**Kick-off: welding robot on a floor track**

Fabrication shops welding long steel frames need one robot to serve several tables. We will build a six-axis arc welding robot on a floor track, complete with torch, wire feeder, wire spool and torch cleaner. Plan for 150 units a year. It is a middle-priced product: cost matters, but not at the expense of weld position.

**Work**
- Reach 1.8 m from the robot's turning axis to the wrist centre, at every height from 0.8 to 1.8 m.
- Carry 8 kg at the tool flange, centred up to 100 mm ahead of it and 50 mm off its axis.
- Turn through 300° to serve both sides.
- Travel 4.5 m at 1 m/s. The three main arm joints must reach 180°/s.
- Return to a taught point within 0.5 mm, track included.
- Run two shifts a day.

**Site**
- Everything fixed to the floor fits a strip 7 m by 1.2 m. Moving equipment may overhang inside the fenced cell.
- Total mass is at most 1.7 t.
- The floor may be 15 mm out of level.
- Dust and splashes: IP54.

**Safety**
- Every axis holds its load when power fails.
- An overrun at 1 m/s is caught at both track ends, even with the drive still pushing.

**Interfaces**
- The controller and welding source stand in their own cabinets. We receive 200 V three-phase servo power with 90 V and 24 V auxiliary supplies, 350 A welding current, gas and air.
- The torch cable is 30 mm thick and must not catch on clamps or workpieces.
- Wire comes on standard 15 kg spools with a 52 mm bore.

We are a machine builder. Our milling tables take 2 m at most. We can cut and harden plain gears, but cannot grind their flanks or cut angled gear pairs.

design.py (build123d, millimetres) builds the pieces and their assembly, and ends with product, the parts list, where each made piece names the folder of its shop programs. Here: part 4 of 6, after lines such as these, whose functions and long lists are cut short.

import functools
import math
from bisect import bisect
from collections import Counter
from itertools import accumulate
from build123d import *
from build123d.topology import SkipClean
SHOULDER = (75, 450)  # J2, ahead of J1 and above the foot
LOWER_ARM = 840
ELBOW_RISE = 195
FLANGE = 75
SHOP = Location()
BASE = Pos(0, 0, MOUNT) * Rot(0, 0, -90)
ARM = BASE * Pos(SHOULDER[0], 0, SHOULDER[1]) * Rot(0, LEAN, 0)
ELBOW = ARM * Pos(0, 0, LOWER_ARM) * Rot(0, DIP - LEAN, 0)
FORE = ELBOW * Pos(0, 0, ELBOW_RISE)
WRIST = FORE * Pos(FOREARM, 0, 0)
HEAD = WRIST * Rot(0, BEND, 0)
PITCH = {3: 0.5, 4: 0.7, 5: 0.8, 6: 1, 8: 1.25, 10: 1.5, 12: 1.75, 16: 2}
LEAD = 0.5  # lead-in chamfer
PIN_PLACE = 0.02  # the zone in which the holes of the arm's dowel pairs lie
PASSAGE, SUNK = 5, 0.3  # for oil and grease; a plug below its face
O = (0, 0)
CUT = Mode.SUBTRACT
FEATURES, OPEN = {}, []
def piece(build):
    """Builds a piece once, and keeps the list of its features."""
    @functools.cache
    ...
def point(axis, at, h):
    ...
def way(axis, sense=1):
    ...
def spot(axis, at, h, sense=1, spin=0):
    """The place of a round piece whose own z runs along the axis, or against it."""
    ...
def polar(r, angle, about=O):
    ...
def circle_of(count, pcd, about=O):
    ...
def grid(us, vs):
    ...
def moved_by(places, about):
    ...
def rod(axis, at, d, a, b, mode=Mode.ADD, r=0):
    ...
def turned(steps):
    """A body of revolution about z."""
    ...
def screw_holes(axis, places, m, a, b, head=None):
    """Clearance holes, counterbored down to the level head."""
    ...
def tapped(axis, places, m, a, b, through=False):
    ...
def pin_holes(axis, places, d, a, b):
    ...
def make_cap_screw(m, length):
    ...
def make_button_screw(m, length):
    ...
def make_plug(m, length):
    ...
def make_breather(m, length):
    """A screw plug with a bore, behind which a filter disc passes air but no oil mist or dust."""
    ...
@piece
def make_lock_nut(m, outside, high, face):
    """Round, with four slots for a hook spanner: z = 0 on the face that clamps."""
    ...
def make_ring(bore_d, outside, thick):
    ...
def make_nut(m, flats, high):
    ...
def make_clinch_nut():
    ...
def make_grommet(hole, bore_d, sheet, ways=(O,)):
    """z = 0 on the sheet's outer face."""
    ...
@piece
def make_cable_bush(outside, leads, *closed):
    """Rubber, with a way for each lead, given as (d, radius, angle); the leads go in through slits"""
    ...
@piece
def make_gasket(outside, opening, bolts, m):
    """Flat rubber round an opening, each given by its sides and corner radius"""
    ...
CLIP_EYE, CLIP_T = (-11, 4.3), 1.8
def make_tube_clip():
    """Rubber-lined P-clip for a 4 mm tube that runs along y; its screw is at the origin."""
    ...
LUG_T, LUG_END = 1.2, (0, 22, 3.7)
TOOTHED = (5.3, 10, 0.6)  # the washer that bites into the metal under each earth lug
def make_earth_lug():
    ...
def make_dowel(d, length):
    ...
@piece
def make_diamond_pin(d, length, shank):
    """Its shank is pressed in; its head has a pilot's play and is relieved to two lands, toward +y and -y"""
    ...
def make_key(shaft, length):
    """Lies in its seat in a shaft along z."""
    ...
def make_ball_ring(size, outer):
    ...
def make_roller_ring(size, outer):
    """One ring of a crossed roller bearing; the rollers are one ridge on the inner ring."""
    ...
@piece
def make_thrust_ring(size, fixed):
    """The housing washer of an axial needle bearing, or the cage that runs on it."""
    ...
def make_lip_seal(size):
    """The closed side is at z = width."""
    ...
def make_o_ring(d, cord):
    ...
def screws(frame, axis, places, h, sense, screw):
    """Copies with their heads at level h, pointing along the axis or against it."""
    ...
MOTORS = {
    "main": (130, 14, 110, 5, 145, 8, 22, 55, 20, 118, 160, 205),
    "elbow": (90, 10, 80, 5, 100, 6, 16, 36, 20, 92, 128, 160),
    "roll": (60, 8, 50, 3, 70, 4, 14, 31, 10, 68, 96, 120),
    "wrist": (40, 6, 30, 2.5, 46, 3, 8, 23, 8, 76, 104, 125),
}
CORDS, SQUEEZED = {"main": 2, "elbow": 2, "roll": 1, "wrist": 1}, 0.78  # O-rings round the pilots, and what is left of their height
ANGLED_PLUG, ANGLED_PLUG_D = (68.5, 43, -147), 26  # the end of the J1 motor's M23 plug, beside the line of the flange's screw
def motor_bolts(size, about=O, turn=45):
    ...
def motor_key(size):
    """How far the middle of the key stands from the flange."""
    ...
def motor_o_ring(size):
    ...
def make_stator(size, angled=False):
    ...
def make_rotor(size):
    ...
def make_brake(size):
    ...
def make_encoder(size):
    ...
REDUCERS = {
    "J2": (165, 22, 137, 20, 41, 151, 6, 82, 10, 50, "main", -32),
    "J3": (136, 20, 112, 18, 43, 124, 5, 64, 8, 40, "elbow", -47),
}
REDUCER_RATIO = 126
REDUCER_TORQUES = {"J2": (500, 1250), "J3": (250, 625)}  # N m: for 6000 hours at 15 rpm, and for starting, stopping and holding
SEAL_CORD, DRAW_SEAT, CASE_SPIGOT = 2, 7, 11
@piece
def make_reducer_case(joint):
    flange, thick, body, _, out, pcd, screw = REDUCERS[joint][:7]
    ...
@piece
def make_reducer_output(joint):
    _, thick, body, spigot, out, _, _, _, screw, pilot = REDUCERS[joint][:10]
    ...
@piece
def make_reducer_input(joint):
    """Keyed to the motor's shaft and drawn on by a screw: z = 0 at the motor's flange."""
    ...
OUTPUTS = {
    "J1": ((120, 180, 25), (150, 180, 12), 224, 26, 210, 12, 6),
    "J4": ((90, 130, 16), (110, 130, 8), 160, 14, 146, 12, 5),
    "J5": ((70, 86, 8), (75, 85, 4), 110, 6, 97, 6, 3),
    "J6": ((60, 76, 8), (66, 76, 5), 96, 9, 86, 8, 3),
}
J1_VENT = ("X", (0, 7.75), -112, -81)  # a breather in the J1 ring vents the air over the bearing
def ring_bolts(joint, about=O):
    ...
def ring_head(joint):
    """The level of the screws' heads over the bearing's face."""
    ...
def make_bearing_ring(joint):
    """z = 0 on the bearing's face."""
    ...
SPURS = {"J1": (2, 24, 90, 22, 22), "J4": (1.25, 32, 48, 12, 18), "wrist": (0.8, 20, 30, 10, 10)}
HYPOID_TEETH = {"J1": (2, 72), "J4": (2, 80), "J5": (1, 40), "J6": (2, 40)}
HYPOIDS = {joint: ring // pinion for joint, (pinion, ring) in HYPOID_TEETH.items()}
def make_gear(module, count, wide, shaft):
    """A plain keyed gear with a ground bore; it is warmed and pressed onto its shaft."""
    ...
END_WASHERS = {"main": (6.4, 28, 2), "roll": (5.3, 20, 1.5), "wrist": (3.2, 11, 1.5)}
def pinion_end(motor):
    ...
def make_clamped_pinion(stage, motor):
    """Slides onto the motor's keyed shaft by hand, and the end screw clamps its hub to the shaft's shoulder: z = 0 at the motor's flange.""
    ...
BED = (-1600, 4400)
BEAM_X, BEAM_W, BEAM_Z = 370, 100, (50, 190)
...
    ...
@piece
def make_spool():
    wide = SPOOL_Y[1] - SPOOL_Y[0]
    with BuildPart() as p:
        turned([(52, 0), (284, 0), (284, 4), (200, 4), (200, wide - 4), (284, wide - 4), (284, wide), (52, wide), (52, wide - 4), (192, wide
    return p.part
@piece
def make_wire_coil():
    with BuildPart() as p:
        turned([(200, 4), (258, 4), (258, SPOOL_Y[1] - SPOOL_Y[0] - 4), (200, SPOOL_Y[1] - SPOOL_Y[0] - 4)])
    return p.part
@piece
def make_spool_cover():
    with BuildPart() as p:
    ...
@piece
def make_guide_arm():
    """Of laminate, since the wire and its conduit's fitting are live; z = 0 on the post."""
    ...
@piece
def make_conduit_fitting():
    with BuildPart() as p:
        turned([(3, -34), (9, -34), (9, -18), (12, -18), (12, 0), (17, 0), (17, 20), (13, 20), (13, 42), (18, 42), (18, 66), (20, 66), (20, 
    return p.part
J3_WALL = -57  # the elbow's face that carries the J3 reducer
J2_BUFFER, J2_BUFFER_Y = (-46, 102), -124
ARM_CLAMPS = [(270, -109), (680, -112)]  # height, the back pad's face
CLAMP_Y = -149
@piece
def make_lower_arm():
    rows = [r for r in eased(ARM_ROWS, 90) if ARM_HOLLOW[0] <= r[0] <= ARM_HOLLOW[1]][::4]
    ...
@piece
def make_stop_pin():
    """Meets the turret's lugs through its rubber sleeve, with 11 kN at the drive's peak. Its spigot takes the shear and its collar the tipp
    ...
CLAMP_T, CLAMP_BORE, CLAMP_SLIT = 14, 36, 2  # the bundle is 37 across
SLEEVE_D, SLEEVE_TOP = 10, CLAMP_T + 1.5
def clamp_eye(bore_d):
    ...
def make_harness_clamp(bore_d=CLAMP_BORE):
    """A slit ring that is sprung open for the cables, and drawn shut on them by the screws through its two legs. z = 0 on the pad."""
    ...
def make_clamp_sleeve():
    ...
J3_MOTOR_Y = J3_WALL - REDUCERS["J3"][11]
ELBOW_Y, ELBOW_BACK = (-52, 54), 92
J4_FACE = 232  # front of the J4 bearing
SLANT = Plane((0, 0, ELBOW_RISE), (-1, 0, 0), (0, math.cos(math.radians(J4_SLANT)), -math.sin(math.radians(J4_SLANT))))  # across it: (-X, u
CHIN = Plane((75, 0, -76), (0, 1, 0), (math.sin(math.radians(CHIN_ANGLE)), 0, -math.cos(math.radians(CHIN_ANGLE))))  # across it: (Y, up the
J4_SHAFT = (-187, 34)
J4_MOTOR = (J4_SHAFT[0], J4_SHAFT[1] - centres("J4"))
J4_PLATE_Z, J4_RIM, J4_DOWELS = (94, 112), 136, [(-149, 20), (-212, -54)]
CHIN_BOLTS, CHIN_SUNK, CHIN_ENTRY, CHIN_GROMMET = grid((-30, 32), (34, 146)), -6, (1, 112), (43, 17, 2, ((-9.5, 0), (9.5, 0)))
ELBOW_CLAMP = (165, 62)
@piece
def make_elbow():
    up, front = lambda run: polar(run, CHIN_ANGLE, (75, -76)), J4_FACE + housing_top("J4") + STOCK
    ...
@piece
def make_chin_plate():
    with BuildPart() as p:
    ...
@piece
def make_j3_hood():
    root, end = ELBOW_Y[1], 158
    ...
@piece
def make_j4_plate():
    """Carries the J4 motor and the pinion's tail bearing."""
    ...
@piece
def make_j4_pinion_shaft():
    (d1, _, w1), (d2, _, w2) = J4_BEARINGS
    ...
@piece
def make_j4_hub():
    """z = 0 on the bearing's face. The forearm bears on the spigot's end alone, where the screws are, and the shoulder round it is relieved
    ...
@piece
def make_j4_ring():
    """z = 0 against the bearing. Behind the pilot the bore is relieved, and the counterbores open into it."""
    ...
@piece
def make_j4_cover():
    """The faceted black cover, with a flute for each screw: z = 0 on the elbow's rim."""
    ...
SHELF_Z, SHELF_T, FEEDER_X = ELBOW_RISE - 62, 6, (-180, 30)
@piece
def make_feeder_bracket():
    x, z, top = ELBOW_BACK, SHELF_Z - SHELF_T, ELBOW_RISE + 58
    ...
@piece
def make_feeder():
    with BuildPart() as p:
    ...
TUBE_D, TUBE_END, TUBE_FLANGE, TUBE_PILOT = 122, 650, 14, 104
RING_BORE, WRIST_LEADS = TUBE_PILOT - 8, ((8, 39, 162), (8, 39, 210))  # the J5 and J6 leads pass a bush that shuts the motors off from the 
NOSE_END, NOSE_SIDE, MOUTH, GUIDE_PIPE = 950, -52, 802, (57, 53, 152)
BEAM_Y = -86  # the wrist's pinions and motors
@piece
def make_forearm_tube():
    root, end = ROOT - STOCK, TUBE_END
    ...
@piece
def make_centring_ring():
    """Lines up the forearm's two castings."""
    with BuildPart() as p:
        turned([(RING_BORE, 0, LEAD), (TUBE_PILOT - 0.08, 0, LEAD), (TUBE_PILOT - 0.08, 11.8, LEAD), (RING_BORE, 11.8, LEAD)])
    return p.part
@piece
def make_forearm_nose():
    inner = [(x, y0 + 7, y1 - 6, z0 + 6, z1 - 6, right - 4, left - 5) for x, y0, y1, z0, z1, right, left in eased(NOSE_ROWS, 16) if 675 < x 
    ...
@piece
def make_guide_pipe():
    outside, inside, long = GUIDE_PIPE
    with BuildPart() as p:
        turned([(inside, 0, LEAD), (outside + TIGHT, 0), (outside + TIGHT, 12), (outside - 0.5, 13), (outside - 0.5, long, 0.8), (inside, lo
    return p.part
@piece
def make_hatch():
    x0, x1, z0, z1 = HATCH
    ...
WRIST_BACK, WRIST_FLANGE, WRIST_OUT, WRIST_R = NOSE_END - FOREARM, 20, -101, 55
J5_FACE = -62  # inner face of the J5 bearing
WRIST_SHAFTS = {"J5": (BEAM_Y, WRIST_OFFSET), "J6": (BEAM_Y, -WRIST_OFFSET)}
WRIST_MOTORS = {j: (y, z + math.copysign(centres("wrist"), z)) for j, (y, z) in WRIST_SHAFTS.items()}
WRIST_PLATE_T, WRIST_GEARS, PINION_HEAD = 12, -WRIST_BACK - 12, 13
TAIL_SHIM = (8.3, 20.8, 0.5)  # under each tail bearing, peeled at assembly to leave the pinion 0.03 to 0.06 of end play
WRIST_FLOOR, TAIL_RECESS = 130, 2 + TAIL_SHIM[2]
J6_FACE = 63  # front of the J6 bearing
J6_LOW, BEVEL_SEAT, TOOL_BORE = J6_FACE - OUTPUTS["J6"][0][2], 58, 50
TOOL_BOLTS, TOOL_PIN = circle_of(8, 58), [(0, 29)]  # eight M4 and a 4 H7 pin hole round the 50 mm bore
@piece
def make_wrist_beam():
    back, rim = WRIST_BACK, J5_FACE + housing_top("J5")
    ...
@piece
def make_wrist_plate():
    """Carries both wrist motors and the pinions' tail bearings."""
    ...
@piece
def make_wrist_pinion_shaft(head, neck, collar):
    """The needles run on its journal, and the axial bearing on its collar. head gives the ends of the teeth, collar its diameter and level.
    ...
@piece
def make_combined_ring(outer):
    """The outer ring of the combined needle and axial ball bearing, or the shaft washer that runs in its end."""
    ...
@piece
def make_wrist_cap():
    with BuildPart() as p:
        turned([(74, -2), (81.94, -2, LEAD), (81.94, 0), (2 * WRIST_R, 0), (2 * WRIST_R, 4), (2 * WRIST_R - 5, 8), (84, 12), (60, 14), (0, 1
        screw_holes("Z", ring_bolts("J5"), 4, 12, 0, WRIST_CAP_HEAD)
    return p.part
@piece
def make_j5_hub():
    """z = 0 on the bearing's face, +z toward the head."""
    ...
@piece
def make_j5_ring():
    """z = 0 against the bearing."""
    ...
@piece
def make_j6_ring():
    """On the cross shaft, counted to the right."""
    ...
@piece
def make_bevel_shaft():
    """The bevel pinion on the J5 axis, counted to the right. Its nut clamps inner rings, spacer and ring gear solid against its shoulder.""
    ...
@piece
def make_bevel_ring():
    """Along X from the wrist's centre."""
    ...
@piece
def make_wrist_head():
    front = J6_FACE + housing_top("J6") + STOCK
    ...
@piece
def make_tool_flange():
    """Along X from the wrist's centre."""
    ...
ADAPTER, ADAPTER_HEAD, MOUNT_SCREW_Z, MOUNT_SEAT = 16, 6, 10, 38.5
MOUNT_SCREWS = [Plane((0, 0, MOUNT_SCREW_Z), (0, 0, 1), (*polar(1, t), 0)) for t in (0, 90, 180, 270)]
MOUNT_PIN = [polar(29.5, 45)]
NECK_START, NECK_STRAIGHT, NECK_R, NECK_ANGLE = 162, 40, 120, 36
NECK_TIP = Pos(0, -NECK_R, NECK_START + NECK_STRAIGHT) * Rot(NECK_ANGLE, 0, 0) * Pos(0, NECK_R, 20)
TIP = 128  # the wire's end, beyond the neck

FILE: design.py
@piece
def make_torch_adapter():
    """Insulates the torch from the robot."""
    with BuildPart() as p:
        turned([(44, -3), (TOOL_BORE - 0.06, -3, LEAD), (TOOL_BORE - 0.06, 0), (84, 0, LEAD), (84, 4), (73.9, 4), (73.9, ADAPTER, LEAD), (44, ADAPTER)])
        screw_holes("Z", TOOL_BOLTS, 4, ADAPTER, 0, ADAPTER_HEAD)
        pin_holes("Z", TOOL_PIN, 4, 0, 5)
        pin_holes("Z", MOUNT_PIN, 4, ADAPTER, ADAPTER - 7)
        for plane in MOUNT_SCREWS:
            tapped(plane, [O], 4, 37, 27)
    return p.part


@piece
def make_torch_mount():
    with BuildPart() as p:
        turned([(74, 4), (84, 4), (84, 62, 1), (40, 62), (40, 108), (6, 108), (6, 50), (44, 50), (44, ADAPTER), (74, ADAPTER)])
        for plane in MOUNT_SCREWS:
            screw_holes(plane, [O], 4, 43, 36, MOUNT_SEAT)
        pin_holes("Z", MOUNT_PIN, 4, ADAPTER, ADAPTER + 7)
        rod("Y", (0, 42), 5, 43, 39, CUT)  # sunk set screw
    return p.part


@piece
def make_torch_boot():
    with BuildPart() as p:
        turned([(72, 62), (81, 62), (80, 80), (72, 88), (66, 90), (62, 104), (50, 108), (40, 108), (40, 104), (56, 100), (60, 86), (72, 78)])
    return p.part


@piece
def make_torch_body():
    with BuildPart() as p:
        turned([(6, 108), (47, 108), (47, 130), (36, NECK_START, 1), (6, NECK_START)])
        rod("Y", (0, 116), 5, 24, 21, CUT)  # sunk set screw
        rod("X", (0, 148), 8, -17, -25, r=1)  # the neck's clamping screw
    return p.part


@piece
def make_torch_neck():
    start, knee = Vector(0, 0, NECK_START), Vector(0, 0, NECK_START + NECK_STRAIGHT)
    bent = (NECK_TIP * Pos(0, 0, -20)).position
    path = Wire([Edge.make_line(start, knee), Edge.make_tangent_arc(knee, (0, 0, 1), bent), Edge.make_line(bent, NECK_TIP.position)])
    with BuildPart() as p:
        sweep(Pos(start) * Face(Wire.make_circle(9.5), [Wire.make_circle(3)]), path)
    return p.part


@piece
def make_torch_sleeve():
    with BuildPart() as p:
        turned([(6, 0), (21, 0), (21, 22), (17, 24), (17, 35), (6, 35)])
    return p.part


@piece
def make_tip_holder():
    with BuildPart() as p:
        turned([(2, 35), (17, 35), (17, 49), (12, 49), (12, 90), (8, 92), (8, 116), (4, TIP - 6), (2, TIP - 6)])
    return p.part


@piece
def make_nozzle():
    with BuildPart() as p:
        turned([(12, 49), (17, 49), (17, 72), (20, 72), (20, 86), (18, TIP - 4), (15, TIP - 4), (16, 76), (12, 74)])
    return p.part


# ---------------------------------------------------------------- where the drives sit
GEARBOX = spot("Z", TRACK_DRIVE, GEARBOX_Z)
TRACK_MOTOR = spot("Z", TRACK_DRIVE, GEARBOX_Z + GEARBOX_HIGH, -1, 180)
TRACK_PINION = spot("Z", TRACK_DRIVE, TRACK_PINION_Z[1], -1)
J1_BEARING = BASE * spot("Z", O, J1_FACE)
J1_STATOR = BASE * spot("Y", J1_MOTOR, CASE_FACE, -1)
J1_ENCODER = J1_STATOR * Rot(0, 0, -45)
J1_ROTOR = BASE * spot("Y", J1_MOTOR, CASE_FACE, -1, J1_MOTOR_ANGLE + 180)
J1_PINION = BASE * spot("Y", J1_SHAFT, 0, -1, J1_MOTOR_ANGLE + 180 / SPURS["J1"][2])
J2_CASE, J2_OUTPUT = BASE * spot("Y", SHOULDER, CHEEK, -1), ARM * spot("Y", O, CHEEK, -1)
J2_MOTOR = BASE * spot("Y", SHOULDER, J2_MOTOR_Y, -1, -45)
J2_STATOR = J2_MOTOR * Rot(0, 0, -90)  # its plug points down at the cable pipe
J3_CASE, J3_OUTPUT = ELBOW * spot("Y", O, J3_WALL, -1), ARM * spot("Y", (0, LOWER_ARM), J3_WALL, -1)
J3_MOTOR = ELBOW * spot("Y", O, J3_MOTOR_Y, -1)
J4_BEARING = FORE * spot("X", O, J4_FACE)
J4_STATOR = ELBOW * spot(SLANT, J4_MOTOR, J4_PLATE_Z[1], -1)
J4_ROTOR = J4_STATOR * Rot(0, 0, -90)
J4_PINION = ELBOW * spot(SLANT, J4_SHAFT, 0, 1, 180 / SPURS["J4"][2] - 90)
J5_MOTOR = WRIST * spot("X", WRIST_MOTORS["J5"], WRIST_BACK - WRIST_PLATE_T, 1, -90)
J6_MOTOR = WRIST * spot("X", WRIST_MOTORS["J6"], WRIST_BACK - WRIST_PLATE_T, 1, 90)
J5_PINION = WRIST * spot("X", WRIST_SHAFTS["J5"], 0, -1, 180 / SPURS["wrist"][2] - 90)
J6_PINION = WRIST * spot("X", WRIST_SHAFTS["J6"], 0, -1, 180 / SPURS["wrist"][2] + 90)
J5_TAIL, J6_TAIL = (WRIST * spot("X", at, WRIST_BACK - TAIL_RECESS + TAIL_SHIM[2]) for at in WRIST_SHAFTS.values())
J5_BEARING, J5_HUB = WRIST * spot("Y", O, J5_FACE), HEAD * spot("Y", O, J5_FACE)
CROSS = HEAD * spot("Y", O, 0, -1)
J6_AXIS = HEAD * spot("X", O, 0)
J6_BEARING, TOOL = J6_AXIS * Pos(0, 0, J6_FACE), J6_AXIS * Pos(0, 0, FLANGE)
PANEL_FACE = PANEL_BACK - PANEL_T
TERMINAL, STUD_NUTS = BASE * spot("X", PANEL_STUD, PANEL_FACE, -1), PANEL_BACK + STUD_WALL
STUD_LUG = BASE * spot("X", PANEL_STUD, STUD_NUTS + 6)
SOCKET = BASE * spot("X", PANEL_SOCKET, PANEL_FACE, -1)
BOARD = BASE * spot("X", BOARD_AT, PANEL_BACK)
CELL_BOX = BASE * spot("Y", BATTERY, BASE_LEFT)
SPINDLE = BASE * spot("Y", SPOOL, SPOOL_POST_Y[1])
GUIDE_ARM = BASE * spot("Y", (SPOOL[0], GUIDE_ARM_Z), SPOOL_POST_Y[1])
CONDUIT = BASE * spot("Z", (SPOOL[0], CONDUIT_Y), GUIDE_ARM_Z + 10)
CLAMPS = [ARM * spot("X", (CLAMP_Y, z), x, -1, 180) for z, x in ARM_CLAMPS] + [ELBOW * spot("Y", ELBOW_CLAMP, ELBOW_Y[0] - 3, -1), BASE * spot("X", TURRET_CLAMP, TURRET_CLAMP_X, -1, 90)]
LOOP_CLAMP = BASE * spot("X", BASE_CLAMP, BAY_BACK - BULKHEAD, -1, 90)
STOP = ARM * spot("Y", J2_BUFFER, J2_BUFFER_Y)

# On their toothed washers: the earth lugs of the panel and of the bed, and the two of the base
LUGS = [face * Pos(0, 0, TOOTHED[2]) for face in (BASE * spot("X", PANEL_EARTH, PANEL_FACE, -1, 90), Pos(0, BED[0]) * spot("Y", BED_EARTH, -END_T, -1, 180), *(BASE * spot("Y", at, EARTH_FACE, -1, 90) for at in BASE_EARTH))]
CLEANER, OILER = Pos(0, CLEANER_Y), Pos(OILER_X, BOX_Y[0])
ENDS = [Pos(0, BED[0]) * Rot(0, 0, 180), Pos(0, BED[1])]
LIMITS = [end * spot("Y", LIMIT, 0, -1, 90) for end in ENDS]


def mouth(axis, at, outside, inside, sunk=SUNK):
    """Where a port's plug sits."""
    return spot(axis, at, outside, outside - inside) * Pos(0, 0, -sunk)


def seal_level(joint):
    return OUTPUTS[joint][3] - OUTPUTS[joint][1][2]


# ---------------------------------------------------------------- materials, finishes and what is bought
S235, DC01, C45, ALLOY, GEAR_STEEL, RACE = "mild steel S235", "steel DC01", "steel C45", "alloy steel 42CrMo4", "case-hardening steel 16MnCr5", "bearing steel"
IRON, DUCTILE, A356, AL, PA12, ABS, LAMINATE, NBR = "cast iron", "ductile iron", "aluminium A356", "aluminium 6061-T6", "PA12", "ABS", "phenolic laminate", "rubber NBR"
YELLOW, ORANGE, BLACK, WHITE, GREY = "#f4d614 paint", "#e8880c paint", "#17181b paint", "#dcdde0 paint", "#b4b7bc paint"
RED, BLUE, EARTH, PLASTIC, RUBBER, BROWN = "#d02c36 plastic", "#1838b8 plastic", "#7fa52c plastic", "black plastic", "black rubber", "#7a3f22 rubber"
BRIGHT, GROUND, BLACKENED, ZINC, ALUMINIUM, ANODISED = "steel", "ground steel", "blackened steel", "zinc steel", "aluminium", "black anodised aluminium"
MOTOR_NAMES = {size: f"AC servo motor {rating}, 200 V, 5000 rpm at most, IP67, with shaft seal, 90 V spring brake of {holds} N m and absolute encoder" for size, rating, holds in
               (("main", "2.5 kW, 8 N m, peak 24 N m", 20), ("elbow", "1 kW, 3.2 N m, peak 9.6 N m", 6.5), ("roll", "0.4 kW, 1.27 N m, peak 3.8 N m", 1.5), ("wrist", "0.2 kW, 0.64 N m, peak 1.9 N m", 0.8))}
REDUCER_NAMES = {j: f"two-stage cycloidal reducer {REDUCERS[j][0]} mm, {REDUCER_RATIO}:1, {rated} N m rated, {most} N m at most, with main bearings, seal and input gear" for j, (rated, most) in REDUCER_TORQUES.items()}
HYPOID_NAMES = {j: f"high-ratio hypoid reducer set {ratio}:1 for {j}, {HYPOID_TEETH[j][0]} and {HYPOID_TEETH[j][1]} teeth, ring and pinion shaft lapped as a pair" for j, ratio in HYPOIDS.items()}
BEVEL_SET = "spiral bevel reducer set 1.2:1, 25 and 30 teeth, hollow ring and pinion shaft lapped as a pair"
RAIL = "profile rail and carriage 30, standard, 6000 long, 38.7 kN"
PLANETARY = f"planetary gearbox {TRACK_RATIO}:1, size 100, 240 N m, with its input pinion"
OIL_PUMP = "electric lubricator 24 V 20 W with 1.5 l tank"
TORCH = "air-cooled robot MIG torch 350 A with collision sensor mount, 36 degree neck"
SPOOL_HOLDER = "braked spool holder with clear cover and 15 kg spool of 1.2 mm electrode"
STATION = "torch cleaning station with reamer, sprayer and cutter, 24 V, 0.6 MPa"
OIL_BOTTLE = "500 ml bottle of oil with screw cap"
FEED_THROUGH = "welding current feed-through 500 A, M12, with its insulating bush"
AXIAL = ["axial needle bearing AXK1528, 15 x 28, with a housing washer", "axial needle bearing AXK0821, 8 x 21, with two washers"]
COMBINED = "combined needle and axial ball bearing NX15, 15 x 24 x 28"
CONNECTOR = "heavy-duty modular connector with latched hood, size 16 B: 6 contacts of 40 A, 20 of 16 A and 42 of 10 A, with earth"
BODIES, COUNTS = {}, Counter()


def made(folder, material, finish):
    return {"folder": folder, "material": material, "finish": finish}


def bought(name, material, finish, **more):
    return {"bought": name, "material": material, "finish": finish, **more}


def threads(shape):
    return [{"male": False, "d": f["m"], "pitch": PITCH[f["m"]], "from": list(point(f["axis"], at, f["a"])), "to": list(point(f["axis"], at, f["b"]))}
            for f in FEATURES[id(shape)] if f["kind"] == "tapped" for at in f["places"]]


def pinned(shape, dowel):
    """The drawing's close places for the holes of a pair of dowels, which are reamed in one set-up and measured."""
    reamed = [f for f in FEATURES[id(shape)] if f.get("ream") and f["d"] == dowel]
    return {"features": [{"at": list(point(f["axis"], at, (f["a"] + f["b"]) / 2)), "size": "H7", "position": PIN_PLACE} for f in reamed for at in f["places"]]}


def stud(m, a, b):
    return {"male": True, "d": m, "pitch": PITCH[m], "from": [0, 0, a], "to": [0, 0, b]}


def fine(male, m, a, b):
    return {"male": male, "d": m, "pitch": 1, "from": [0, 0, a], "to": [0, 0, b]}


def where(frame, *at):
    return [round(v, 4) for v in (frame * Pos(*at)).position]


def heading(frame, *along):
    return [round(v, 8) for v in (frame * Pos(*along)).position - frame.position]


def toward(frame, axis, sense=1):
    return heading(frame, *way(axis, sense))


def on(body, name, count=1):
    """The next copies of a piece, which move with this body."""
    names = copies(name, COUNTS[name] + 1, COUNTS[name] + count)
    COUNTS[name] += count
    BODIES.setdefault(body, []).extend(names)
    return names


def copies(name, first, last):
    return [f"{name}-{k}" for k in range(first, last + 1)]


def joined(how, names, *others):
    return [[name, other, how] for name in names for other in others]


def put(names, side, travel):
    return {"put": names, "from": side, "travel": travel}


def tucked(names, frame, axis, sense, lift, sideways):
    """Screws that are brought in from the side, each along its own way across the axis, and then driven home."""
    return [{"put": [name], "path": [heading(frame, *way(axis, sense) * lift), heading(frame, *(point(axis, side, 0) - point(axis, O, 0)))]} for name, side in zip(names, sideways)]


def aside(name, side, travel, steps):
    return {"group": name, "steps": steps}, put(["@" + name], side, travel)


def hinge(name, carrier, body, frame, axis="Z", sense=1, **more):
    return {"name": name, "type": "hinge", "on": carrier, "moves": body, "at": where(frame, 0, 0, 0), "axis": toward(frame, axis, sense), **more}


def geared(follower, driver, ratio, a, b, **more):
    return {"follows": follower, "drive": driver, "ratio": ratio, "between": [a, b], **more}


def drive(joint, motor, copy, rated, peak, speed, **more):
    return {"joint": joint, "by": [f"{motor} motor stator-{copy}", f"{motor} motor rotor-{copy}"], "rated": rated, "peak": peak, "speed": speed, "brake": True, **more}


def spur(stage):
    return -SPURS[stage][2] / SPURS[stage][1]


# ---------------------------------------------------------------- cables
def via(body, frame, *spots):
    return [(body, Vector(where(frame, *at))) for at in spots]


def tangent(path, k):
    return sum(((b[1] - a[1]).normalized() for a, b in zip(path[max(k - 1, 0):k + 1], path[max(k, 1):k + 2])), Vector()).normalized()


def strand(path, radius, angle):
    """One cable of a bundle that follows the path."""
    side, out = Vector(*polar(1, angle), 0), []
    for k, (body, at) in enumerate(path):
        along = tangent(path, k)
        side = (side - along * side.dot(along)).normalized()
        out.append((body, at + side * radius))
    return out


def cable(d, path, finish=RUBBER):
    return {"d": d, "finish": finish, "through": [[body, [round(v, 2) for v in at], [round(v, 4) for v in tangent(path, k)]] for k, (body, at) in enumerate(path)]}


def through_clamp(body, clamp, bore_d=CLAMP_BORE):
    x, z = clamp_eye(bore_d)
    return via(body, clamp, (x, -14, z), (x, 14, z))


def in_chain(x):
    """From the deck's hole through the drag chain into the drive box."""
    low, high = DECK_Z + CHAIN_H / 2, CHAIN_TOP - CHAIN_H / 2
    r = CHAIN_R - CHAIN_H / 2
    bend = [(CHAIN_X + x, *polar(r, t, (CHAIN_BEND_Y, high - r))) for t in (-72, -36, 0, 36, 72)]
    return (via("frame", SHOP, (CHAIN_X + x / 2.5, CHAIN_ENTRY[1] - 15, 150), (CHAIN_X + x / 2.5, CHAIN_ENTRY[1] + 7, 204), (CHAIN_X + x, CHAIN_START + 50, low), (CHAIN_X + x, CHAIN_START + 110, low))
            + via("carriage", SHOP, *((CHAIN_X + x, CHAIN_BEND_Y - y, low + z) for y, z in ((240, 0), (110, 0), (72, 3), (40, 22), (12, 54))), *bend,
                  (CHAIN_X + x, BOX_Y[1] + 30, high), (CHAIN_X + x, BOX_Y[1] - 10, high)))


def from_box(x, z):
    return via("carriage", SHOP, *((BOX_OUTLET[0] + x, BOX_Y[0] + y, BOX_OUTLET[1] + z) for y in (40, -15)))


def through_roll(y, z):
    """From the elbow's cable room round into the J4 bore."""
    return WRIST_FORK + via("elbow", ELBOW, (132, y, 68), (100, y, 96), (62, y, 98), (42, y, 122), (48, y, 158), (86, y, ELBOW_RISE + z)) + via("forearm", FORE, (150, y, z), (270, y, z))


def to_panel(x, y, z):
    """Up behind the pedestal to a terminal that ends at this place on the base."""
    return via("carriage", BASE, (-305, x - 100, -420), (-275, x - 85, -310), (-320, y - 35, -150), (-375, y - 8, -20), (-350, y, z - 18), (PANEL_FACE - 114, y, z))


def through_bush(k):
    """From the base's clamp round the loop, and up through the bush in the cable pipe, where the leads lie further apart."""
    _, r, angle = RISER_LEADS[k]
    return strand(BASE_LOOP, 0.85 * r, angle - 90)[::-1] + via("carriage", BASE, *((*polar(r, angle), PIPE_LEDGE + z) for z in (-12, 22)))


def through_bulkhead(k):
    return via("carriage", BASE, *((BAY_BACK + x, *J1_LEADS[k]) for x in (-22, -4, 14)))


def through_chin(k):
    u, v = moved_by(CHIN_GROMMET[3], CHIN_ENTRY)[k]
    return via("elbow", ELBOW * CHIN.location, (u, v, 24), (u, v, -14), (u, v + 3, -32))


def to_wrist(k, joint):
    """Through the forearm's bush to a wrist motor."""
    (y, z), end = polar(*WRIST_LEADS[k][1:]), WRIST_MOTORS[joint][1]
    return via("forearm", FORE, (TUBE_END - 14, y, z), (TUBE_END + 12, y, z), (700, -48, 0.6 * end), (760, -78, 0.9 * end), (813, BEAM_Y, end))


def to_limit(end):
    """From the floor round an end plate into its limit switch."""
    return via("frame", end, *((LIMIT[0], y, z) for y, z in ((-70, 8), (14, 22), (40, 70), (50, 215), (36, LIMIT[1] - 4), (END_T, LIMIT[1]), (10, LIMIT[1]))))


def oil_line(k, *spots):
    """From one outlet of the metering block down through the carriage plate; those for the right side first cross above it."""
    x, high, right = METERS[0] + 10 * (k - 2), TOP + METERS_HIGH / 2, k > 1
    (u, v), ahead = OIL_WAYS[right], -1 if right else 1
    u += 6 * (3 - k if right else k - 1)
    across = [(x + 14, 570 - 12 * k, high), (x + 70, 590 - 12 * k, TOP + 5), (70, 570 - 12 * k, TOP + 5)] * right
    down = [(u, v + ahead * y, z) for y, z in ((-22, high + 2), (-5, TOP - 6), (1, CARRIAGE_Z[0]), (16, 266))]
    return cable(4, via("carriage", SHOP, (x, METERS[1] + 22, high), *across, *down, *spots), "white plastic")


def through_clip(k):
    x, y = OIL_CLIPS[k]
    return [(x + math.copysign(CLIP_EYE[0], x), y + dy, CARRIAGE_Z[0] - CLIP_EYE[1]) for dy in (14, -14)]

def to_block(side, y, end):
    """Round the bracket into the port in one end of a guide block."""
    return [(side * x, y + end * ahead, z) for x, ahead, z in ((280, 125, 263), (345, 112, 248), (GUIDE_X, 80, 241), (GUIDE_X, 49, 241))]


# Nothing grips the harness between the base's clamp and the turret's. Nearly 1 m of it, most in a slack loop on the base's floor, shares the 170 degrees of J1
BASE_LOOP = (via("carriage", BASE, (0, 0, 185), (-3, -9, 141), (-3, -38, 104), (-32, -78, 66), (-86, -79, 41), (-126, -38, 38), (-130, 18, 38), *((*polar(60, t, (-70, 66)), 39) for t in range(180, -1, -45)))
             + through_clamp("carriage", LOOP_CLAMP, BASE_CLAMP_BORE) + via("carriage", BASE, (-17, -20, 43), (-36, -43, 54)))
RISER = via("turret", BASE, (0, 0, 290), (-2, 2, 335), (-22, 10, 378))
J2_LOOP = via("turret", BASE, (-122, -138, 353), (-74, -201, 336), (24, -250, 346), (113, -272, 414)) + via("arm", BASE, (52, -272, 505), (-92, -246, 548))  # 750 long, round the hub
UP_THE_ARM = (RISER + via("turret", BASE, (-66, 16, 404), (-110, -6, 391)) + through_clamp("turret", CLAMPS[3]) + J2_LOOP
              + through_clamp("arm", CLAMPS[0]) + via("arm", ARM, (-140, -188, 470)) + through_clamp("arm", CLAMPS[1]))
HARNESS = (UP_THE_ARM + via("arm", ARM, (-122, -226, 768), (-78, -246, 815), (-15, -236, 825)) + via("elbow", ELBOW, (90, -180, -15), (150, -123, -10), (195, -86, 12)) + through_clamp("elbow", CLAMPS[2]))
CABLE_ROOM = via("elbow", ELBOW, (214, -68, 108), (244, -34, 112), (262, -6, 66), (256, 1, -10), (222, 1, -48))
TRUNKS = [through_bush(k) + strand(HARNESS + CABLE_ROOM, 10, 120 * k) + through_chin(k) for k in (0, 1)]  # each forks in the elbow's cable room
ELBOW_FORK, WRIST_FORK = (trunk[-1:] for trunk in TRUNKS)
PANEL_IN = PANEL_FACE + 16
PLUG_IN = via("carriage", BASE, (PANEL_IN, *PANEL_SOCKET))
TO_LOOP = PLUG_IN + via("carriage", BASE, (-126, -18, 92), (-84, -52, 80))
UNDER_DECK = via("frame", SHOP, (CHAIN_X - 30, CHAIN_START - 220, 120), (CHAIN_X - 25, CHAIN_START - 60, 140))

# Supply, from the controller and the welding source, whose cabinets hold the breaker and the fuses, under the deck and through the drag chain:
#   amplifier outputs, 200 V three-phase: track, J1 and J2 15 A (peak 45 A) on 2.5 mm2; J3 6 A (18 A) on 1 mm2; J4 to J6 2.6 A (8 A) on 0.5 mm2; an earth core to each motor
#   one brake output for the arm and one for the track, 90 V 0.4 A a brake, in the motors' cables; the stop buttons on pendant and cabinet cut drives and brakes through two contactors
#   encoders, 5 V 0.2 A each, with 6 V from the four cells through the battery board's fuse and diode while the controller is off
#   24 V 5 A: feeder, gas valve and the torch's collision switch, lubricator, cleaner, reference switch, and two limit switches that cut the track's drive
#   welding current 350 A at 60% duty on 50 mm2, back through the work's own lead; earth 10 mm2 to bed and base; gas at 3 bar; air at 6 bar
CABLES = [
    cable(17, in_chain(-42) + from_box(-14, 8) + to_panel(-14, 7, PANEL_SOCKET[1])),  # J1 to J6 motors and brakes
    cable(12, in_chain(-24) + from_box(4, 17) + to_panel(8, 37, PANEL_SOCKET[1])),  # J1 to J6 encoders, feeder, collision switch
    cable(17, in_chain(-6) + from_box(-8, -12) + to_panel(-36, *PANEL_STUD) + via("carriage", BASE, (PANEL_FACE - 36, *PANEL_STUD))),  # welding current
    cable(8, in_chain(10) + from_box(18, 8) + to_panel(24, *PANEL_GAS) + via("carriage", BASE, (PANEL_FACE - 26, *PANEL_GAS))),  # gas
    cable(4.5, in_chain(16.5) + from_box(22, -3) + via("carriage", BASE, (-305, -58, -430), (-268, -66, -310), (-262, -90, -150), (-225, -122, -10)) + via("carriage", LUGS[2], (0, 72, 7), (0, 45, 4), LUG_END), EARTH),  # earth of the base
    cable(4.5, via("carriage", LUGS[3], LUG_END, (0, 40, 4)) + via("carriage", BASE, (-165, -115, 84)) + via("carriage", LUGS[0], (0, 38, 5), LUG_END), EARTH),  # earth strap from the base to its connector panel
    cable(4.5, UNDER_DECK[::-1] + via("frame", SHOP, (-20, -1100, 14), (0, -1300, 8), (0, BED[0] + 20, 10)) + via("frame", LUGS[1], (0, 72, 7), (0, 45, 4), LUG_END), EARTH),  # earth of the bed
    cable(4, UNDER_DECK[::-1] + via("frame", SHOP, (-150, -1180, 120), (-240, -1370, 128), (SWITCH[0], SWITCH[1] + 20, 152), (*SWITCH, DECK_Z - 10))),  # reference switch
    cable(4, UNDER_DECK[::-1] + via("frame", SHOP, (-90, -1100, 12)) + to_limit(ENDS[0])),  # near limit switch
    cable(4, UNDER_DECK[1:] + via("frame", SHOP, (-20, -600, 70), (20, -480, 12), (60, -200, 8), (LIMIT[0], 2000, 8)) + to_limit(ENDS[1])),  # far limit switch
    cable(12, in_chain(34) + via("carriage", SHOP, (30, 530, 485), (90, 492, 524)) + via("carriage", TRACK_MOTOR, (88, 0, -92))),  # track motor and brake
    cable(7, in_chain(46) + via("carriage", SHOP, (45, 545, 495), (110, 498, 604)) + via("carriage", TRACK_MOTOR, (56, 0, -187))),  # track encoder
    cable(6, in_chain(22) + via("carriage", SHOP, (10, 540, 440), (85, 440, 350), (OILER_INLET[0] - 2, BOX_Y[0], OILER_INLET[1] + 2), (120, 320, 318), (175, 262, 312), (205, 250, 360), (205, 252, 450), (205, 280, 468))),  # lubricator
    cable(4, via("carriage", SHOP, (211, 280, 468), (211, 252, 450), (211, 250, 360), (179, 265, 308), (126, 320, 314), (OILER_INLET[0] + 2, BOX_Y[0], OILER_INLET[1] - 2), (80, 430, 332), (-40, METERS[1], 314), (METERS[0] + 36, METERS[1], TOP + METERS_HIGH / 2))),  # oil to the metering block
    oil_line(0, (-195, 580, 267), (-250, 555, 267), (-258, 470, 267), *to_block(-1, BLOCKS[1], -1)),
    oil_line(1, (-180, 592, 267), (-225, 580, 267), (-240, 500, 267), *through_clip(0), *to_block(-1, BLOCKS[0], 1)),
    oil_line(2, (172, 402, 265), (210, 430, 260), (235, 452, 242)),  # drips on the track pinion
    oil_line(3, (180, 388, 267), *to_block(1, BLOCKS[1], -1)),
    oil_line(4, (170, 360, 267), (230, 280, 268), *through_clip(1), *to_block(1, BLOCKS[0], 1)),
    cable(6, in_chain(-55) + from_box(12, -8) + via("carriage", SHOP, (-120, 300, 520), (-141, 200, 560), (-136, -100, 700), (-70, -175, 800), (0, -300, 824), *((POST_INLET[0], POST_Y + y, POST_INLET[1]) for y in (60, 28)), (-6, POST_Y - 4, 800), (*BLUE_PLUG, POST_Z[0] + 2))),  # cleaner's valves and ready switch
    cable(6, via("carriage", SHOP, (*BLUE_PLUG, 623), (-2, -855, 592), (28, -855, 582), (72, -855, 615), (93, -855, 684), (84, -855, 760), (63, -855, 813), (57, -855, 882), (80, -865, 1000), (112, -872, 1100), (114, -892, 1130))),
    cable(8, in_chain(55) + from_box(6, -22) + via("carriage", SHOP, (-110, 300, 490), (-132, 200, 530), (-134, -100, 675), (-60, -190, 785), (16, -320, 822), (18, -420, 820), (16, -600, 820), (4, -700, 830), (-60, -830, 930), (-132, -865, 1005), (-147, -905, 1042), (-124, -930, 1074), (-64, -896, 1081))),  # air
    cable(6, via("carriage", SHOP, (-80, -935, 1072), (-50, -944, 1073), (-5, -942, 1074)), "white plastic"),  # air motor
    cable(12, PLUG_IN + via("carriage", BASE, (-100, 50, 98), (-50, 102, 112)) + through_bulkhead(0) + via("carriage", BASE, (80, 116, 120), (125, 110, 128), (158, 86, 137)) + via("carriage", J1_STATOR, (*ANGLED_PLUG[:2], ANGLED_PLUG[2] - 16), ANGLED_PLUG)),  # J1 motor and brake
    cable(6, PLUG_IN + via("carriage", BASE, (-95, 52, 82), (-45, 102, 79)) + through_bulkhead(1) + via("carriage", BASE, (70, 112, 73), (116, 118, 50), (145, 112, 39), (155, 95, 40), (151, 79, 47)) + via("carriage", J1_ENCODER, (56, 0, -187))),  # J1 encoder
    cable(4, via("carriage", BASE, (BATTERY[0], BASE_LEFT - 14, BATTERY[1]), (-58, 115, 128), (-105, 58, 132), (-145, 38, BOARD_AT[1]))),  # cells to the board
    cable(4, via("carriage", BASE, (-145, 6, BOARD_AT[1]), (-118, 6, 122), (-120, 14, 98)) + PLUG_IN),  # board to the encoders' battery cores
    cable(12, TO_LOOP + through_bush(5) + strand(RISER, 17, 60)[:1] + via("turret", BASE, (-15, 18, 330), (-4, 33, 364)) + via("turret", J2_STATOR, (88, 0, -92))),  # J2 motor and brake
    cable(6, TO_LOOP + through_bush(6) + strand(RISER[:2], 23, 320) + via("turret", BASE, (30, 44, 356), (70, 80, 362), (118, 125, 380)) + via("turret", J2_MOTOR, (56, 0, -187))),  # J2 encoder
    cable(17, TO_LOOP + TRUNKS[0]),  # J3 and J4 motors, brakes and encoders
    cable(17, TO_LOOP + TRUNKS[1]),  # J5 and J6 motors, brakes and encoders
    cable(17, via("carriage", STUD_LUG, STUD_LUG_END) + via("carriage", BASE, (-92, -47, 104), (-64, -57, 76)) + through_bush(2) + strand(HARNESS, 10, 240) + via("elbow", ELBOW, (178, -86, 116), (120, -90, 126), (50, -100, 150), (0, -92, 178), (-24, -70, 190))),  # welding current to the feeder
    cable(6, via("carriage", BASE, (PANEL_IN, *PANEL_GAS), (-122, 50, 134), (-104, -10, 112), (-78, -44, 78)) + through_bush(3) + strand(HARNESS, 14.2, 300) + via("elbow", ELBOW, (178, -100, 120), (120, -104, 132), (50, -114, 158), (-10, -102, 196), (-50, -70, 212))),  # gas to the feeder's valve
    cable(5, TO_LOOP + through_bush(4) + strand(UP_THE_ARM, 14.2, 180) + via("arm", ARM, (-128, -214, 785), (-70, -230, 848)) + via("elbow", ELBOW, (70, -228, 18), (85, -175, 92), (80, -115, 108), (20, -96, 150), (-50, -70, 165))),  # feeder, gas valve, collision switch
    cable(7, ELBOW_FORK + via("elbow", ELBOW, (115, 16, 14), (82, 26, 4), (60, 36, 0), (55, 53, 0))),  # J3 motor and brake
    cable(5, ELBOW_FORK + via("elbow", ELBOW, (115, 16, 28), (82, 26, 24), (60, 38, 24), (54, 66, 23), (52, 105, 12), (38, 130, 0))),  # J3 encoder
    cable(6, ELBOW_FORK + via("elbow", ELBOW, (134, 12, 66)) + via("elbow", ELBOW * SLANT.location, (-128, -58, 70), (-130, -52, 105), (-140, -30, 152), (-158, -18, 172))),  # J4 motor and brake
    cable(5, ELBOW_FORK + via("elbow", ELBOW, (126, 8, 66)) + via("elbow", ELBOW * SLANT.location, (-120, -56, 70), (-122, -48, 105), (-134, -24, 184), (-169, -16, 224))),  # J4 encoder
    cable(8, through_roll(-11, -20) + via("forearm", FORE, (420, -36, -10)) + to_wrist(0, "J5")),  # J5 motor, brake and encoder
    cable(8, through_roll(-20, -12) + via("forearm", FORE, (420, -32, -26)) + to_wrist(1, "J6")),  # J6 motor, brake and encoder
    cable(30, via("elbow", FORE, (FEEDER_X[1] + 12, 0, 4), (90, 0, 4)) + via("forearm", FORE, (270, 0, 4), (TUBE_END, 0, 0), (MOUTH, 0, 0), (920, 2, 6), (1020, 4, 16))
          + via("head", HEAD, (-30, 2, 4), (20, 0, 0)) + via("flange", TOOL, (0, 0, 0), (0, 0, 50))),  # torch cable, from the feeder's outlet: current, gas, wire and the collision switch's cores
    cable(11, via("turret", CONDUIT, (0, 0, 82), (0, 0, 120)) + via("turret", BASE, (-225, 315, 816), (-340, 398, 947)) + via("elbow", BASE, (-560, 520, 1062), (-805, 602, 1143), (-950, 586, 1196), (-1035, 480, 1252), (-1035, 360, 1300), (-980, 237, 1347), (-830, 93, 1400))
          + via("elbow", FORE, (-290, 8, 0), (FEEDER_X[0] - 25, 0, 0))),  # wire conduit, 2 m, which reaches the feeder with the arm bent right forward
    cable(1.2, via("turret", BASE, (SPOOL[0] - 120, CONDUIT_Y, SPOOL[1] + 48), (SPOOL[0] - 50, CONDUIT_Y, SPOOL[1] + 135)) + via("turret", CONDUIT, (0, 0, -52), (0, 0, -34)), "copper"),  # welding wire
]


if __name__ == "__main__":
    assembly = Compound(children=[
        *[Pos(0, y, BEAM_Z[0] - SLEEPER_T) * make_sleeper() for y in SLEEPERS],  # Sleeper
        Pos(-BEAM_X, 0) * make_beam(-1),  # Left beam-1
        Pos(BEAM_X, 0) * make_beam(1),  # Right beam-1
        *[Pos(0, y, BEAM_Z[1] - STRINGER_W) * make_cross_tube() for y in CROSS_TUBES],  # Cross tube
        *[Pos(x, 0, BEAM_Z[1]) * make_stringer() for x in STRINGER_X],  # Stringer
        *[end * make_end_plate() for end in ENDS],  # End plate
        *screws(SHOP, "Z", JACKS, BEAM_Z[0], 1, make_nut(16, 24, 8)),  # Thin nut M16
        *screws(SHOP, "Z", JACKS, PAD_T + JACK_LONG, 1, make_cap_screw(16, JACK_LONG)),  # Cap screw M16x50
        *[Pos(-FOOT_X, y) * make_floor_pad() for y in SLEEPERS],  # Floor pad
        *[Pos(FOOT_X, y) * make_floor_pad() for y in SLEEPERS],  # Floor pad
        *screws(SHOP, "Z", STUDS, STUD_LONG + 1, 1, make_plug(16, STUD_LONG)),  # Set screw M16x80
        *screws(SHOP, "Z", STUDS, BEAM_Z[0], 1, make_ring(17, 30, 3)),  # Washer M16
        *screws(SHOP, "Z", STUDS, BEAM_Z[0] + 3, 1, make_nut(16, 24, 14.8)),  # Nut M16
        *[Pos(x, 0, BEAM_Z[1]) * make_bedding() for x in (-GUIDE_X, GUIDE_X)],  # Bar bedding
        *[Pos(0, BED[0] + y) * make_guide_bar(-1) for y in BARS],  # Left guide bar
        Pos(0, BED[0] + BARS[0]) * make_guide_bar(1, BARS[0]),  # Right guide bar-1
        Pos(0, BED[0] + BARS[1]) * make_guide_bar(1, BARS[1]),  # Right middle guide bar-1
        Pos(0, BED[0] + BARS[2]) * make_guide_bar(1, BARS[2]),  # Right far guide bar-1
        *screws(SHOP, "Z", [(side + x, y) for side in (-GUIDE_X, GUIDE_X) for x, y in BAR_BOLTS], BAR_HEAD, 1, make_cap_screw(8, 16)),  # Cap screw M8x16
        *[Pos(x, BED[0], GUIDE_Z) * make_rail() for x in (-GUIDE_X, GUIDE_X)],  # Profile rail
        *screws(SHOP, "Z", grid((-GUIDE_X, GUIDE_X), [BED[0] + y for y in RAIL_SCREWS]), RAIL_HEAD, 1, make_cap_screw(8, 25)),  # Cap screw M8x25
        *[Pos(*at, GUIDE_Z) * make_guide_block() for at in grid((-GUIDE_X, GUIDE_X), BLOCKS)],  # Guide block
        *[Pos(0, BED[0] + y, GUIDE_Z) * make_rack() for y in RACK_STARTS],  # Rack
        *screws(SHOP, "Z", moved_by(RACK_SCREWS, (0, BED[0])), GUIDE_Z + RACK_HEAD, 1, make_cap_screw(8, 30)),  # Cap screw M8x30
        *screws(SHOP, "Z", moved_by(RACK_DOWELS, (0, BED[0])), GUIDE_Z - 12, 1, make_dowel(8, 40)),  # Dowel 8x40
        Pos(0, BED[0], BEAM_Z[1]) * make_deck(True),  # Front deck plate-1
        *screws(SHOP, "Z", DECK_NUTS, BEAM_Z[1], -1, make_clinch_nut()),  # Clinch nut M6
        spot("Z", CHAIN_ENTRY, DECK_Z) * make_grommet(*CHAIN_GROMMET),  # Deck grommet-1
        Pos(*SWITCH, DECK_Z) * make_track_switch(),  # Reference switch-1
        *screws(SHOP, "Z", SWITCH_SCREWS, DECK_Z + 4, 1, make_cap_screw(6, 12)),  # Cap screw M6x12
        LUGS[1] * Pos(0, 0, -TOOTHED[2]) * make_ring(*TOOTHED),  # Toothed washer M5-1
        LUGS[1] * make_earth_lug(),  # Earth lug-1
        *screws(LUGS[1], "Z", [O], LUG_T, 1, make_cap_screw(5, 8)),  # Cap screw M5x8
        *[Pos(0, y, BEAM_Z[1]) * make_deck(False) for y in DECK_SEAMS[1:-1]],  # Deck plate
        *screws(SHOP, "Z", grid(STRINGER_X, DECK_SCREWS), DECK_Z, 1, make_button_screw(5, 8)),  # Button screw M5x8
        *screws(ENDS[0], "Y", BUFFERS, END_T, 1, make_shock_absorber()),  # Track buffer
        *screws(ENDS[0], "Y", BUFFER_SCREWS, END_T + BUFFER_FLANGE, 1, make_cap_screw(6, 20)),  # Cap screw M6x20
        LIMITS[0] * make_track_switch(),  # Limit switch-1
        *screws(LIMITS[0], "Z", SWITCH_BOLTS, 4, 1, make_cap_screw(6, 12)),  # Cap screw M6x12
        *screws(ENDS[1], "Y", BUFFERS, END_T, 1, make_shock_absorber()),  # Track buffer
        *screws(ENDS[1], "Y", BUFFER_SCREWS, END_T + BUFFER_FLANGE, 1, make_cap_screw(6, 20)),  # Cap screw M6x20
        LIMITS[1] * make_track_switch(),  # Limit switch-2
        *screws(LIMITS[1], "Z", SWITCH_BOLTS, 4, 1, make_cap_screw(6, 12)),  # Cap screw M6x12
        Pos(CHAIN_X, 0, DECK_Z) * make_chain_run(),  # Drag chain run-1
        *screws(SHOP, "Z", CHAIN_SCREWS, DECK_Z + 4, 1, make_cap_screw(6, 12)),  # Cap screw M6x12
        Pos(CHAIN_X, 0, DECK_Z + 1.5) * make_chain_hood(),  # Chain hood-1
        *screws(SHOP, "Z", CHAIN_HOOD_SCREWS, DECK_Z + 1.5, 1, make_cap_screw(6, 10)),  # Cap screw M6x10
        SHOP * make_carriage_plate(),  # Carriage plate-1
        *[Pos(0, y) * Rot(0, 0, t) * make_block_bracket() for t in (0, 180) for y in BLOCKS],  # Block bracket
        *screws(SHOP, "Z", BRACKET_BOLTS, BRACKET_HEAD, -1, make_cap_screw(10, 25)),  # Cap screw M10x25
        Pos(0, CARRIAGE_Y[0]) * make_switch_dog(),  # Switch dog-1
        *screws(SHOP, "Y", DOG_SCREWS, CARRIAGE_Y[0] - DOG_T, -1, make_cap_screw(5, 12)),  # Cap screw M5x12
        Pos(*METERS, TOP) * make_metering_block(),  # Metering block-1
        *screws(SHOP, "Z", METERS_SCREWS, TOP + METERS_HIGH, 1, make_cap_screw(5, 30)),  # Cap screw M5x30
        *[spot("Z", at, CARRIAGE_Z[0], -1, turn) * make_tube_clip() for at, turn in zip(OIL_CLIPS, (0, 180))],  # Tube clip
        *screws(SHOP, "Z", OIL_CLIPS, CARRIAGE_Z[0] - CLIP_T, -1, make_cap_screw(5, 8)),  # Cap screw M5x8
        *screws(SHOP, "Z", PEDESTAL_DOWELS, PEDESTAL_SEAT - 14, 1, make_dowel(10, 24)),  # Dowel 10x24
        *screws(SHOP, "Z", BLOCK_BOLTS, BLOCK_TOP + 16, 1, make_cap_screw(8, 25)),  # Cap screw M8x25
        Pos(*TRACK_DRIVE, TOP) * make_drive_plate(),  # Drive plate-1
        GEARBOX * make_gearbox_case(),  # Track gearbox case-1
        GEARBOX * make_gearbox_output(),  # Track gearbox output-1
        *screws(SHOP, "Z", circle_of(4, GEARBOX_PCD, TRACK_DRIVE), TOP + 9, -1, make_cap_screw(8, 16)),  # Cap screw M8x16
        TRACK_PINION * Pos(0, 0, 15) * make_key(25, 20),  # Key 8x7x20-1
        TRACK_PINION * make_gear(RACK_MODULE, TRACK_TEETH, 30, GEARBOX_SHAFT),  # Track pinion-1
        TRACK_PINION * Pos(0, 0, 30) * make_ring(8.4, 32, 2),  # End washer 32-1
        *screws(TRACK_PINION, "Z", [O], 30 + 2, 1, make_cap_screw(8, 16)),  # Cap screw M8x16
        *screws(SHOP, "Z", moved_by(DRIVE_SCREWS, TRACK_DRIVE), GEARBOX_Z, 1, make_ring(10.5, 20, 2)),  # Washer M10
        *screws(SHOP, "Z", moved_by(DRIVE_SCREWS, TRACK_DRIVE), GEARBOX_Z + 2, 1, make_cap_screw(10, 30)),  # Cap screw M10x30
        TRACK_MOTOR * make_stator("main"),  # Main motor stator-1
        TRACK_MOTOR * make_rotor("main"),  # Main motor rotor-1
        TRACK_MOTOR * make_brake("main"),  # Main motor brake-1
        TRACK_MOTOR * make_encoder("main"),  # Main motor encoder-1
        TRACK_MOTOR * Pos(0, 0, motor_key("main")) * make_key(22, 20),  # Key 6x6x20-1
        TRACK_MOTOR * make_gearbox_input(),  # Track gearbox input-1
        *screws(TRACK_MOTOR, "Z", [O], MOTORS["main"][7] + DRAW_SEAT, 1, make_cap_screw(6, 20)),  # Cap screw M6x20
        *screws(TRACK_MOTOR, "Z", motor_bolts("main"), -MOTORS["main"][1], -1, make_cap_screw(8, 25)),  # Cap screw M8x25
        Pos(0, COVER_MIDDLES[0][0]) * Rot(0, 0, 0) * make_side_cover(COVER_SHORT),  # Short side cover-1
        Pos(0, COVER_MIDDLES[1][0]) * Rot(0, 0, 0) * make_side_cover(COVER_LONG),  # Side cover-1
        Pos(0, COVER_MIDDLES[2][0]) * Rot(0, 0, 0) * make_side_cover(COVER_LONG),  # Side cover-2
        Pos(0, COVER_MIDDLES[3][0]) * Rot(0, 0, 0) * make_side_cover(COVER_LONG),  # Side cover-3
        *screws(SHOP, "X", COVER_SCREWS, BEAM_X + BEAM_W / 2 + COVER_T, 1, make_button_screw(6, 10)),  # Button screw M6x10
        *[Pos(0, y, TOP - COVER_T) * Rot(0, 0, 0) * make_splice() for y in COVER_SEAMS],  # Cover splice
        Pos(0, COVER_MIDDLES[0][0]) * Rot(0, 0, 180) * make_side_cover(COVER_SHORT),  # Short side cover-2
        Pos(0, COVER_MIDDLES[1][0]) * Rot(0, 0, 180) * make_side_cover(COVER_LONG),  # Side cover-4
        Pos(0, COVER_MIDDLES[2][0]) * Rot(0, 0, 180) * make_side_cover(COVER_LONG),  # Side cover-5
        Pos(0, COVER_MIDDLES[3][0]) * Rot(0, 0, 180) * make_side_cover(COVER_LONG),  # Side cover-6
        *screws(SHOP, "X", COVER_SCREWS, -(BEAM_X + BEAM_W / 2 + COVER_T), -1, make_button_screw(6, 10)),  # Button screw M6x10
        *[Pos(0, y, TOP - COVER_T) * Rot(0, 0, 180) * make_splice() for y in COVER_SEAMS],  # Cover splice
        *screws(SHOP, "Z", [(s * x, y + dy) for s in (-1, 1) for y in COVER_SEAMS for x, dy in grid(SPLICE_X, (-SPLICE_Y, SPLICE_Y))], TOP, 1, make_button_screw(5, 8)),  # Button screw M5x8
        SHOP * make_drive_box(),  # Drive box-1
        *screws(SHOP, "Y", OILER_SCREWS, BOX_Y[0] + BOX_T, 1, make_clinch_nut()),  # Clinch nut M6
        spot("Y", BOX_OUTLET, BOX_Y[0], -1) * make_grommet(*OUTLET_GROMMET),  # Outlet grommet-1
        spot("Y", OILER_INLET, BOX_Y[0], -1) * make_grommet(*INLET_GROMMET),  # Inlet grommet-1
        SHOP * make_box_back(),  # Drive box back-1
        *screws(SHOP, "Y", CHAIN_END_SCREWS, BOX_Y[1] - BOX_T, -1, make_clinch_nut()),  # Clinch nut M6

        *screws(SHOP, "X", BOX_SIDE_SCREWS, 2 * BOX_T - BOX_X, 1, make_clinch_nut()),  # Clinch nut M6
        *screws(SHOP, "X", BOX_SIDE_SCREWS, BOX_X - 2 * BOX_T, -1, make_clinch_nut()),  # Clinch nut M6
        *screws(SHOP, "X", BOX_SIDE_SCREWS, -BOX_X, -1, make_button_screw(6, 10)),  # Button screw M6x10
        *screws(SHOP, "X", BOX_SIDE_SCREWS, BOX_X, 1, make_button_screw(6, 10)),  # Button screw M6x10
        *screws(SHOP, "Z", BOX_FRONT_SCREWS + BOX_BACK_SCREWS, TOP + BOX_T, 1, make_cap_screw(6, 12)),  # Cap screw M6x12
        Pos(0, 0, BOX_TOP) * make_box_lid(),  # Drive box lid-1
        *screws(SHOP, "Z", BOX_LID_SCREWS, BOX_TOP + 2, 1, make_button_screw(3, 5)),  # Button screw M3x5
        Pos(CHAIN_X, 0) * make_chain_bend(),  # Drag chain bend-1
        *screws(SHOP, "Y", CHAIN_END_SCREWS, BOX_Y[1] + 5, 1, make_cap_screw(6, 12)),  # Cap screw M6x12
        OILER * make_oiler_head(),  # Lubricator head-1
        OILER * make_oiler_tank(),  # Lubricator tank-1
        *screws(SHOP, "Y", OILER_SCREWS, BOX_Y[0] - 4, -1, make_cap_screw(6, 12)),  # Cap screw M6x12
        Pos(0, 0, PEDESTAL_SEAT) * make_pedestal_foot(),  # Pedestal foot-1
        SHOP * make_column(),  # Pedestal column-1
        BASE * make_pedestal_top(),  # Pedestal top-1
        *screws(BASE, "Z", FOOT_DOWELS, -14, 1, make_dowel(10, 24)),  # Dowel 10x24
        *screws(SHOP, "Z", PEDESTAL_BOLTS, PEDESTAL_Z, 1, make_cap_screw(16, 40)),  # Cap screw M16x40
        BASE * make_base(),  # Base-1
        *screws(BASE, "Z", FOOT_BOLTS, FOOT_HEAD, 1, make_cap_screw(16, 35)),  # Cap screw M16x35
        BASE * spot("X", J1_LEADS[0], BAY_BACK) * make_grommet(*BULKHEAD_GROMMETS[0]),  # Bulkhead grommet-1
        BASE * spot("X", J1_LEADS[1], BAY_BACK) * make_grommet(*BULKHEAD_GROMMETS[1]),  # Encoder grommet-1
        LOOP_CLAMP * make_harness_clamp(BASE_CLAMP_BORE),  # Base clamp-1
        *screws(LOOP_CLAMP, "Z", grid(CLAMP_SCREWS, (0,)), 0, 1, make_clamp_sleeve()),  # Clamp sleeve
        *screws(LOOP_CLAMP, "Z", grid(CLAMP_SCREWS, (0,)), SLEEVE_TOP, 1, make_cap_screw(6, 25)),  # Cap screw M6x25
        *[lug * Pos(0, 0, -TOOTHED[2]) * make_ring(*TOOTHED) for lug in LUGS[2:]],  # Toothed washer M5
        *[lug * make_earth_lug() for lug in LUGS[2:]],  # Earth lug
        *[lug * Pos(0, 0, LUG_T) * make_cap_screw(5, 10) for lug in LUGS[2:]],  # Cap screw M5x10
        BASE * Pos(0, 0, PIPE_Z[1]) * make_cable_pipe(),  # Cable pipe-1
        BASE * Pos(0, 0, PIPE_LEDGE) * make_pipe_bush(),  # Pipe bush-1
        J1_PINION * make_j1_pinion_shaft(),  # J1 hypoid pinion-1
        J1_PINION * Pos(0, 0, J1_AT[0]) * make_ball_ring(J1_FRONT_SIZE, True),  # Bearing 32206 outer-1
        J1_PINION * Pos(0, 0, J1_AT[0]) * make_ball_ring(J1_FRONT_SIZE, False),  # Bearing 32206 inner-1
        J1_PINION * Pos(0, 0, J1_SPACER) * make_j1_inner_spacer(),  # J1 inner spacer-1
        J1_PINION * Pos(0, 0, J1_SPACER) * make_j1_spacer(),  # J1 spacer-1
        J1_BEARING * make_j1_hub(),  # J1 hub-1
        J1_BEARING * Pos(0, 0, -OUTPUTS["J1"][0][2]) * make_roller_ring(OUTPUTS["J1"][0], True),  # J1 bearing outer-1
        J1_BEARING * Pos(0, 0, -OUTPUTS["J1"][0][2]) * make_roller_ring(OUTPUTS["J1"][0], False),  # J1 bearing inner-1
        BASE * Pos(0, 0, J1_LOW) * make_j1_ring(),  # J1 hypoid ring-1
        *screws(BASE, "Z", J1_RING_BOLTS, J1_RING_HEAD, -1, make_cap_screw(8, 25)),  # Cap screw M8x25
        *screws(BASE, "Z", TURRET_DOWELS, TURRET_FACE - 14, 1, make_dowel(10, 24)),  # Dowel 10x24
        J1_BEARING * make_bearing_ring("J1"),  # J1 bearing ring-1
        J1_BEARING * Pos(0, 0, seal_level("J1")) * make_lip_seal(OUTPUTS["J1"][1]),  # J1 lip seal-1
        J1_BEARING * mouth(*J1_VENT) * make_breather(6, 6),  # Breather M6-1
        *screws(J1_BEARING, "Z", ring_bolts("J1"), ring_head("J1"), 1, make_cap_screw(6, 16)),  # Cap screw M6x16
        BASE * Pos(0, 0, TURRET_FACE - 5) * make_lip_seal(PIPE_SEAL),  # Pipe seal-1
        *screws(BASE, "Y", CASE_DOWELS, CASE_FACE + 8, -1, make_dowel(6, 16)),  # Dowel 6x16
        BASE * make_gear_case(),  # J1 gear case-1
        J1_STATOR * make_stator("main", True),  # J1 motor stator-1
        J1_ROTOR * make_rotor("main"),  # Main motor rotor-2
        J1_STATOR * make_brake("main"),  # Main motor brake-2
        J1_ENCODER * make_encoder("main"),  # Main motor encoder-2
        J1_ROTOR * Pos(0, 0, motor_key("main")) * make_key(22, 20),  # Key 6x6x20-2
        J1_STATOR * motor_o_ring("main") * make_o_ring(MOTORS["main"][2], CORDS["main"]),  # Main motor O-ring-1
        J1_ROTOR * make_clamped_pinion("J1", "main"),  # J1 motor pinion-1
        J1_ROTOR * Pos(0, 0, pinion_end("main")) * make_ring(*END_WASHERS["main"]),  # End washer 28-1
        *screws(J1_ROTOR, "Z", [O], pinion_end("main") + END_WASHERS["main"][2], 1, make_cap_screw(6, 12)),  # Cap screw M6x12
        *screws(J1_STATOR, "Z", motor_bolts("main"), -MOTORS["main"][1], -1, make_cap_screw(8, 25)),  # Cap screw M8x25
        *screws(BASE, "Y", CASE_BOLTS, CASE_FLOOR + 2, -1, make_cap_screw(8, 30)),  # Cap screw M8x30
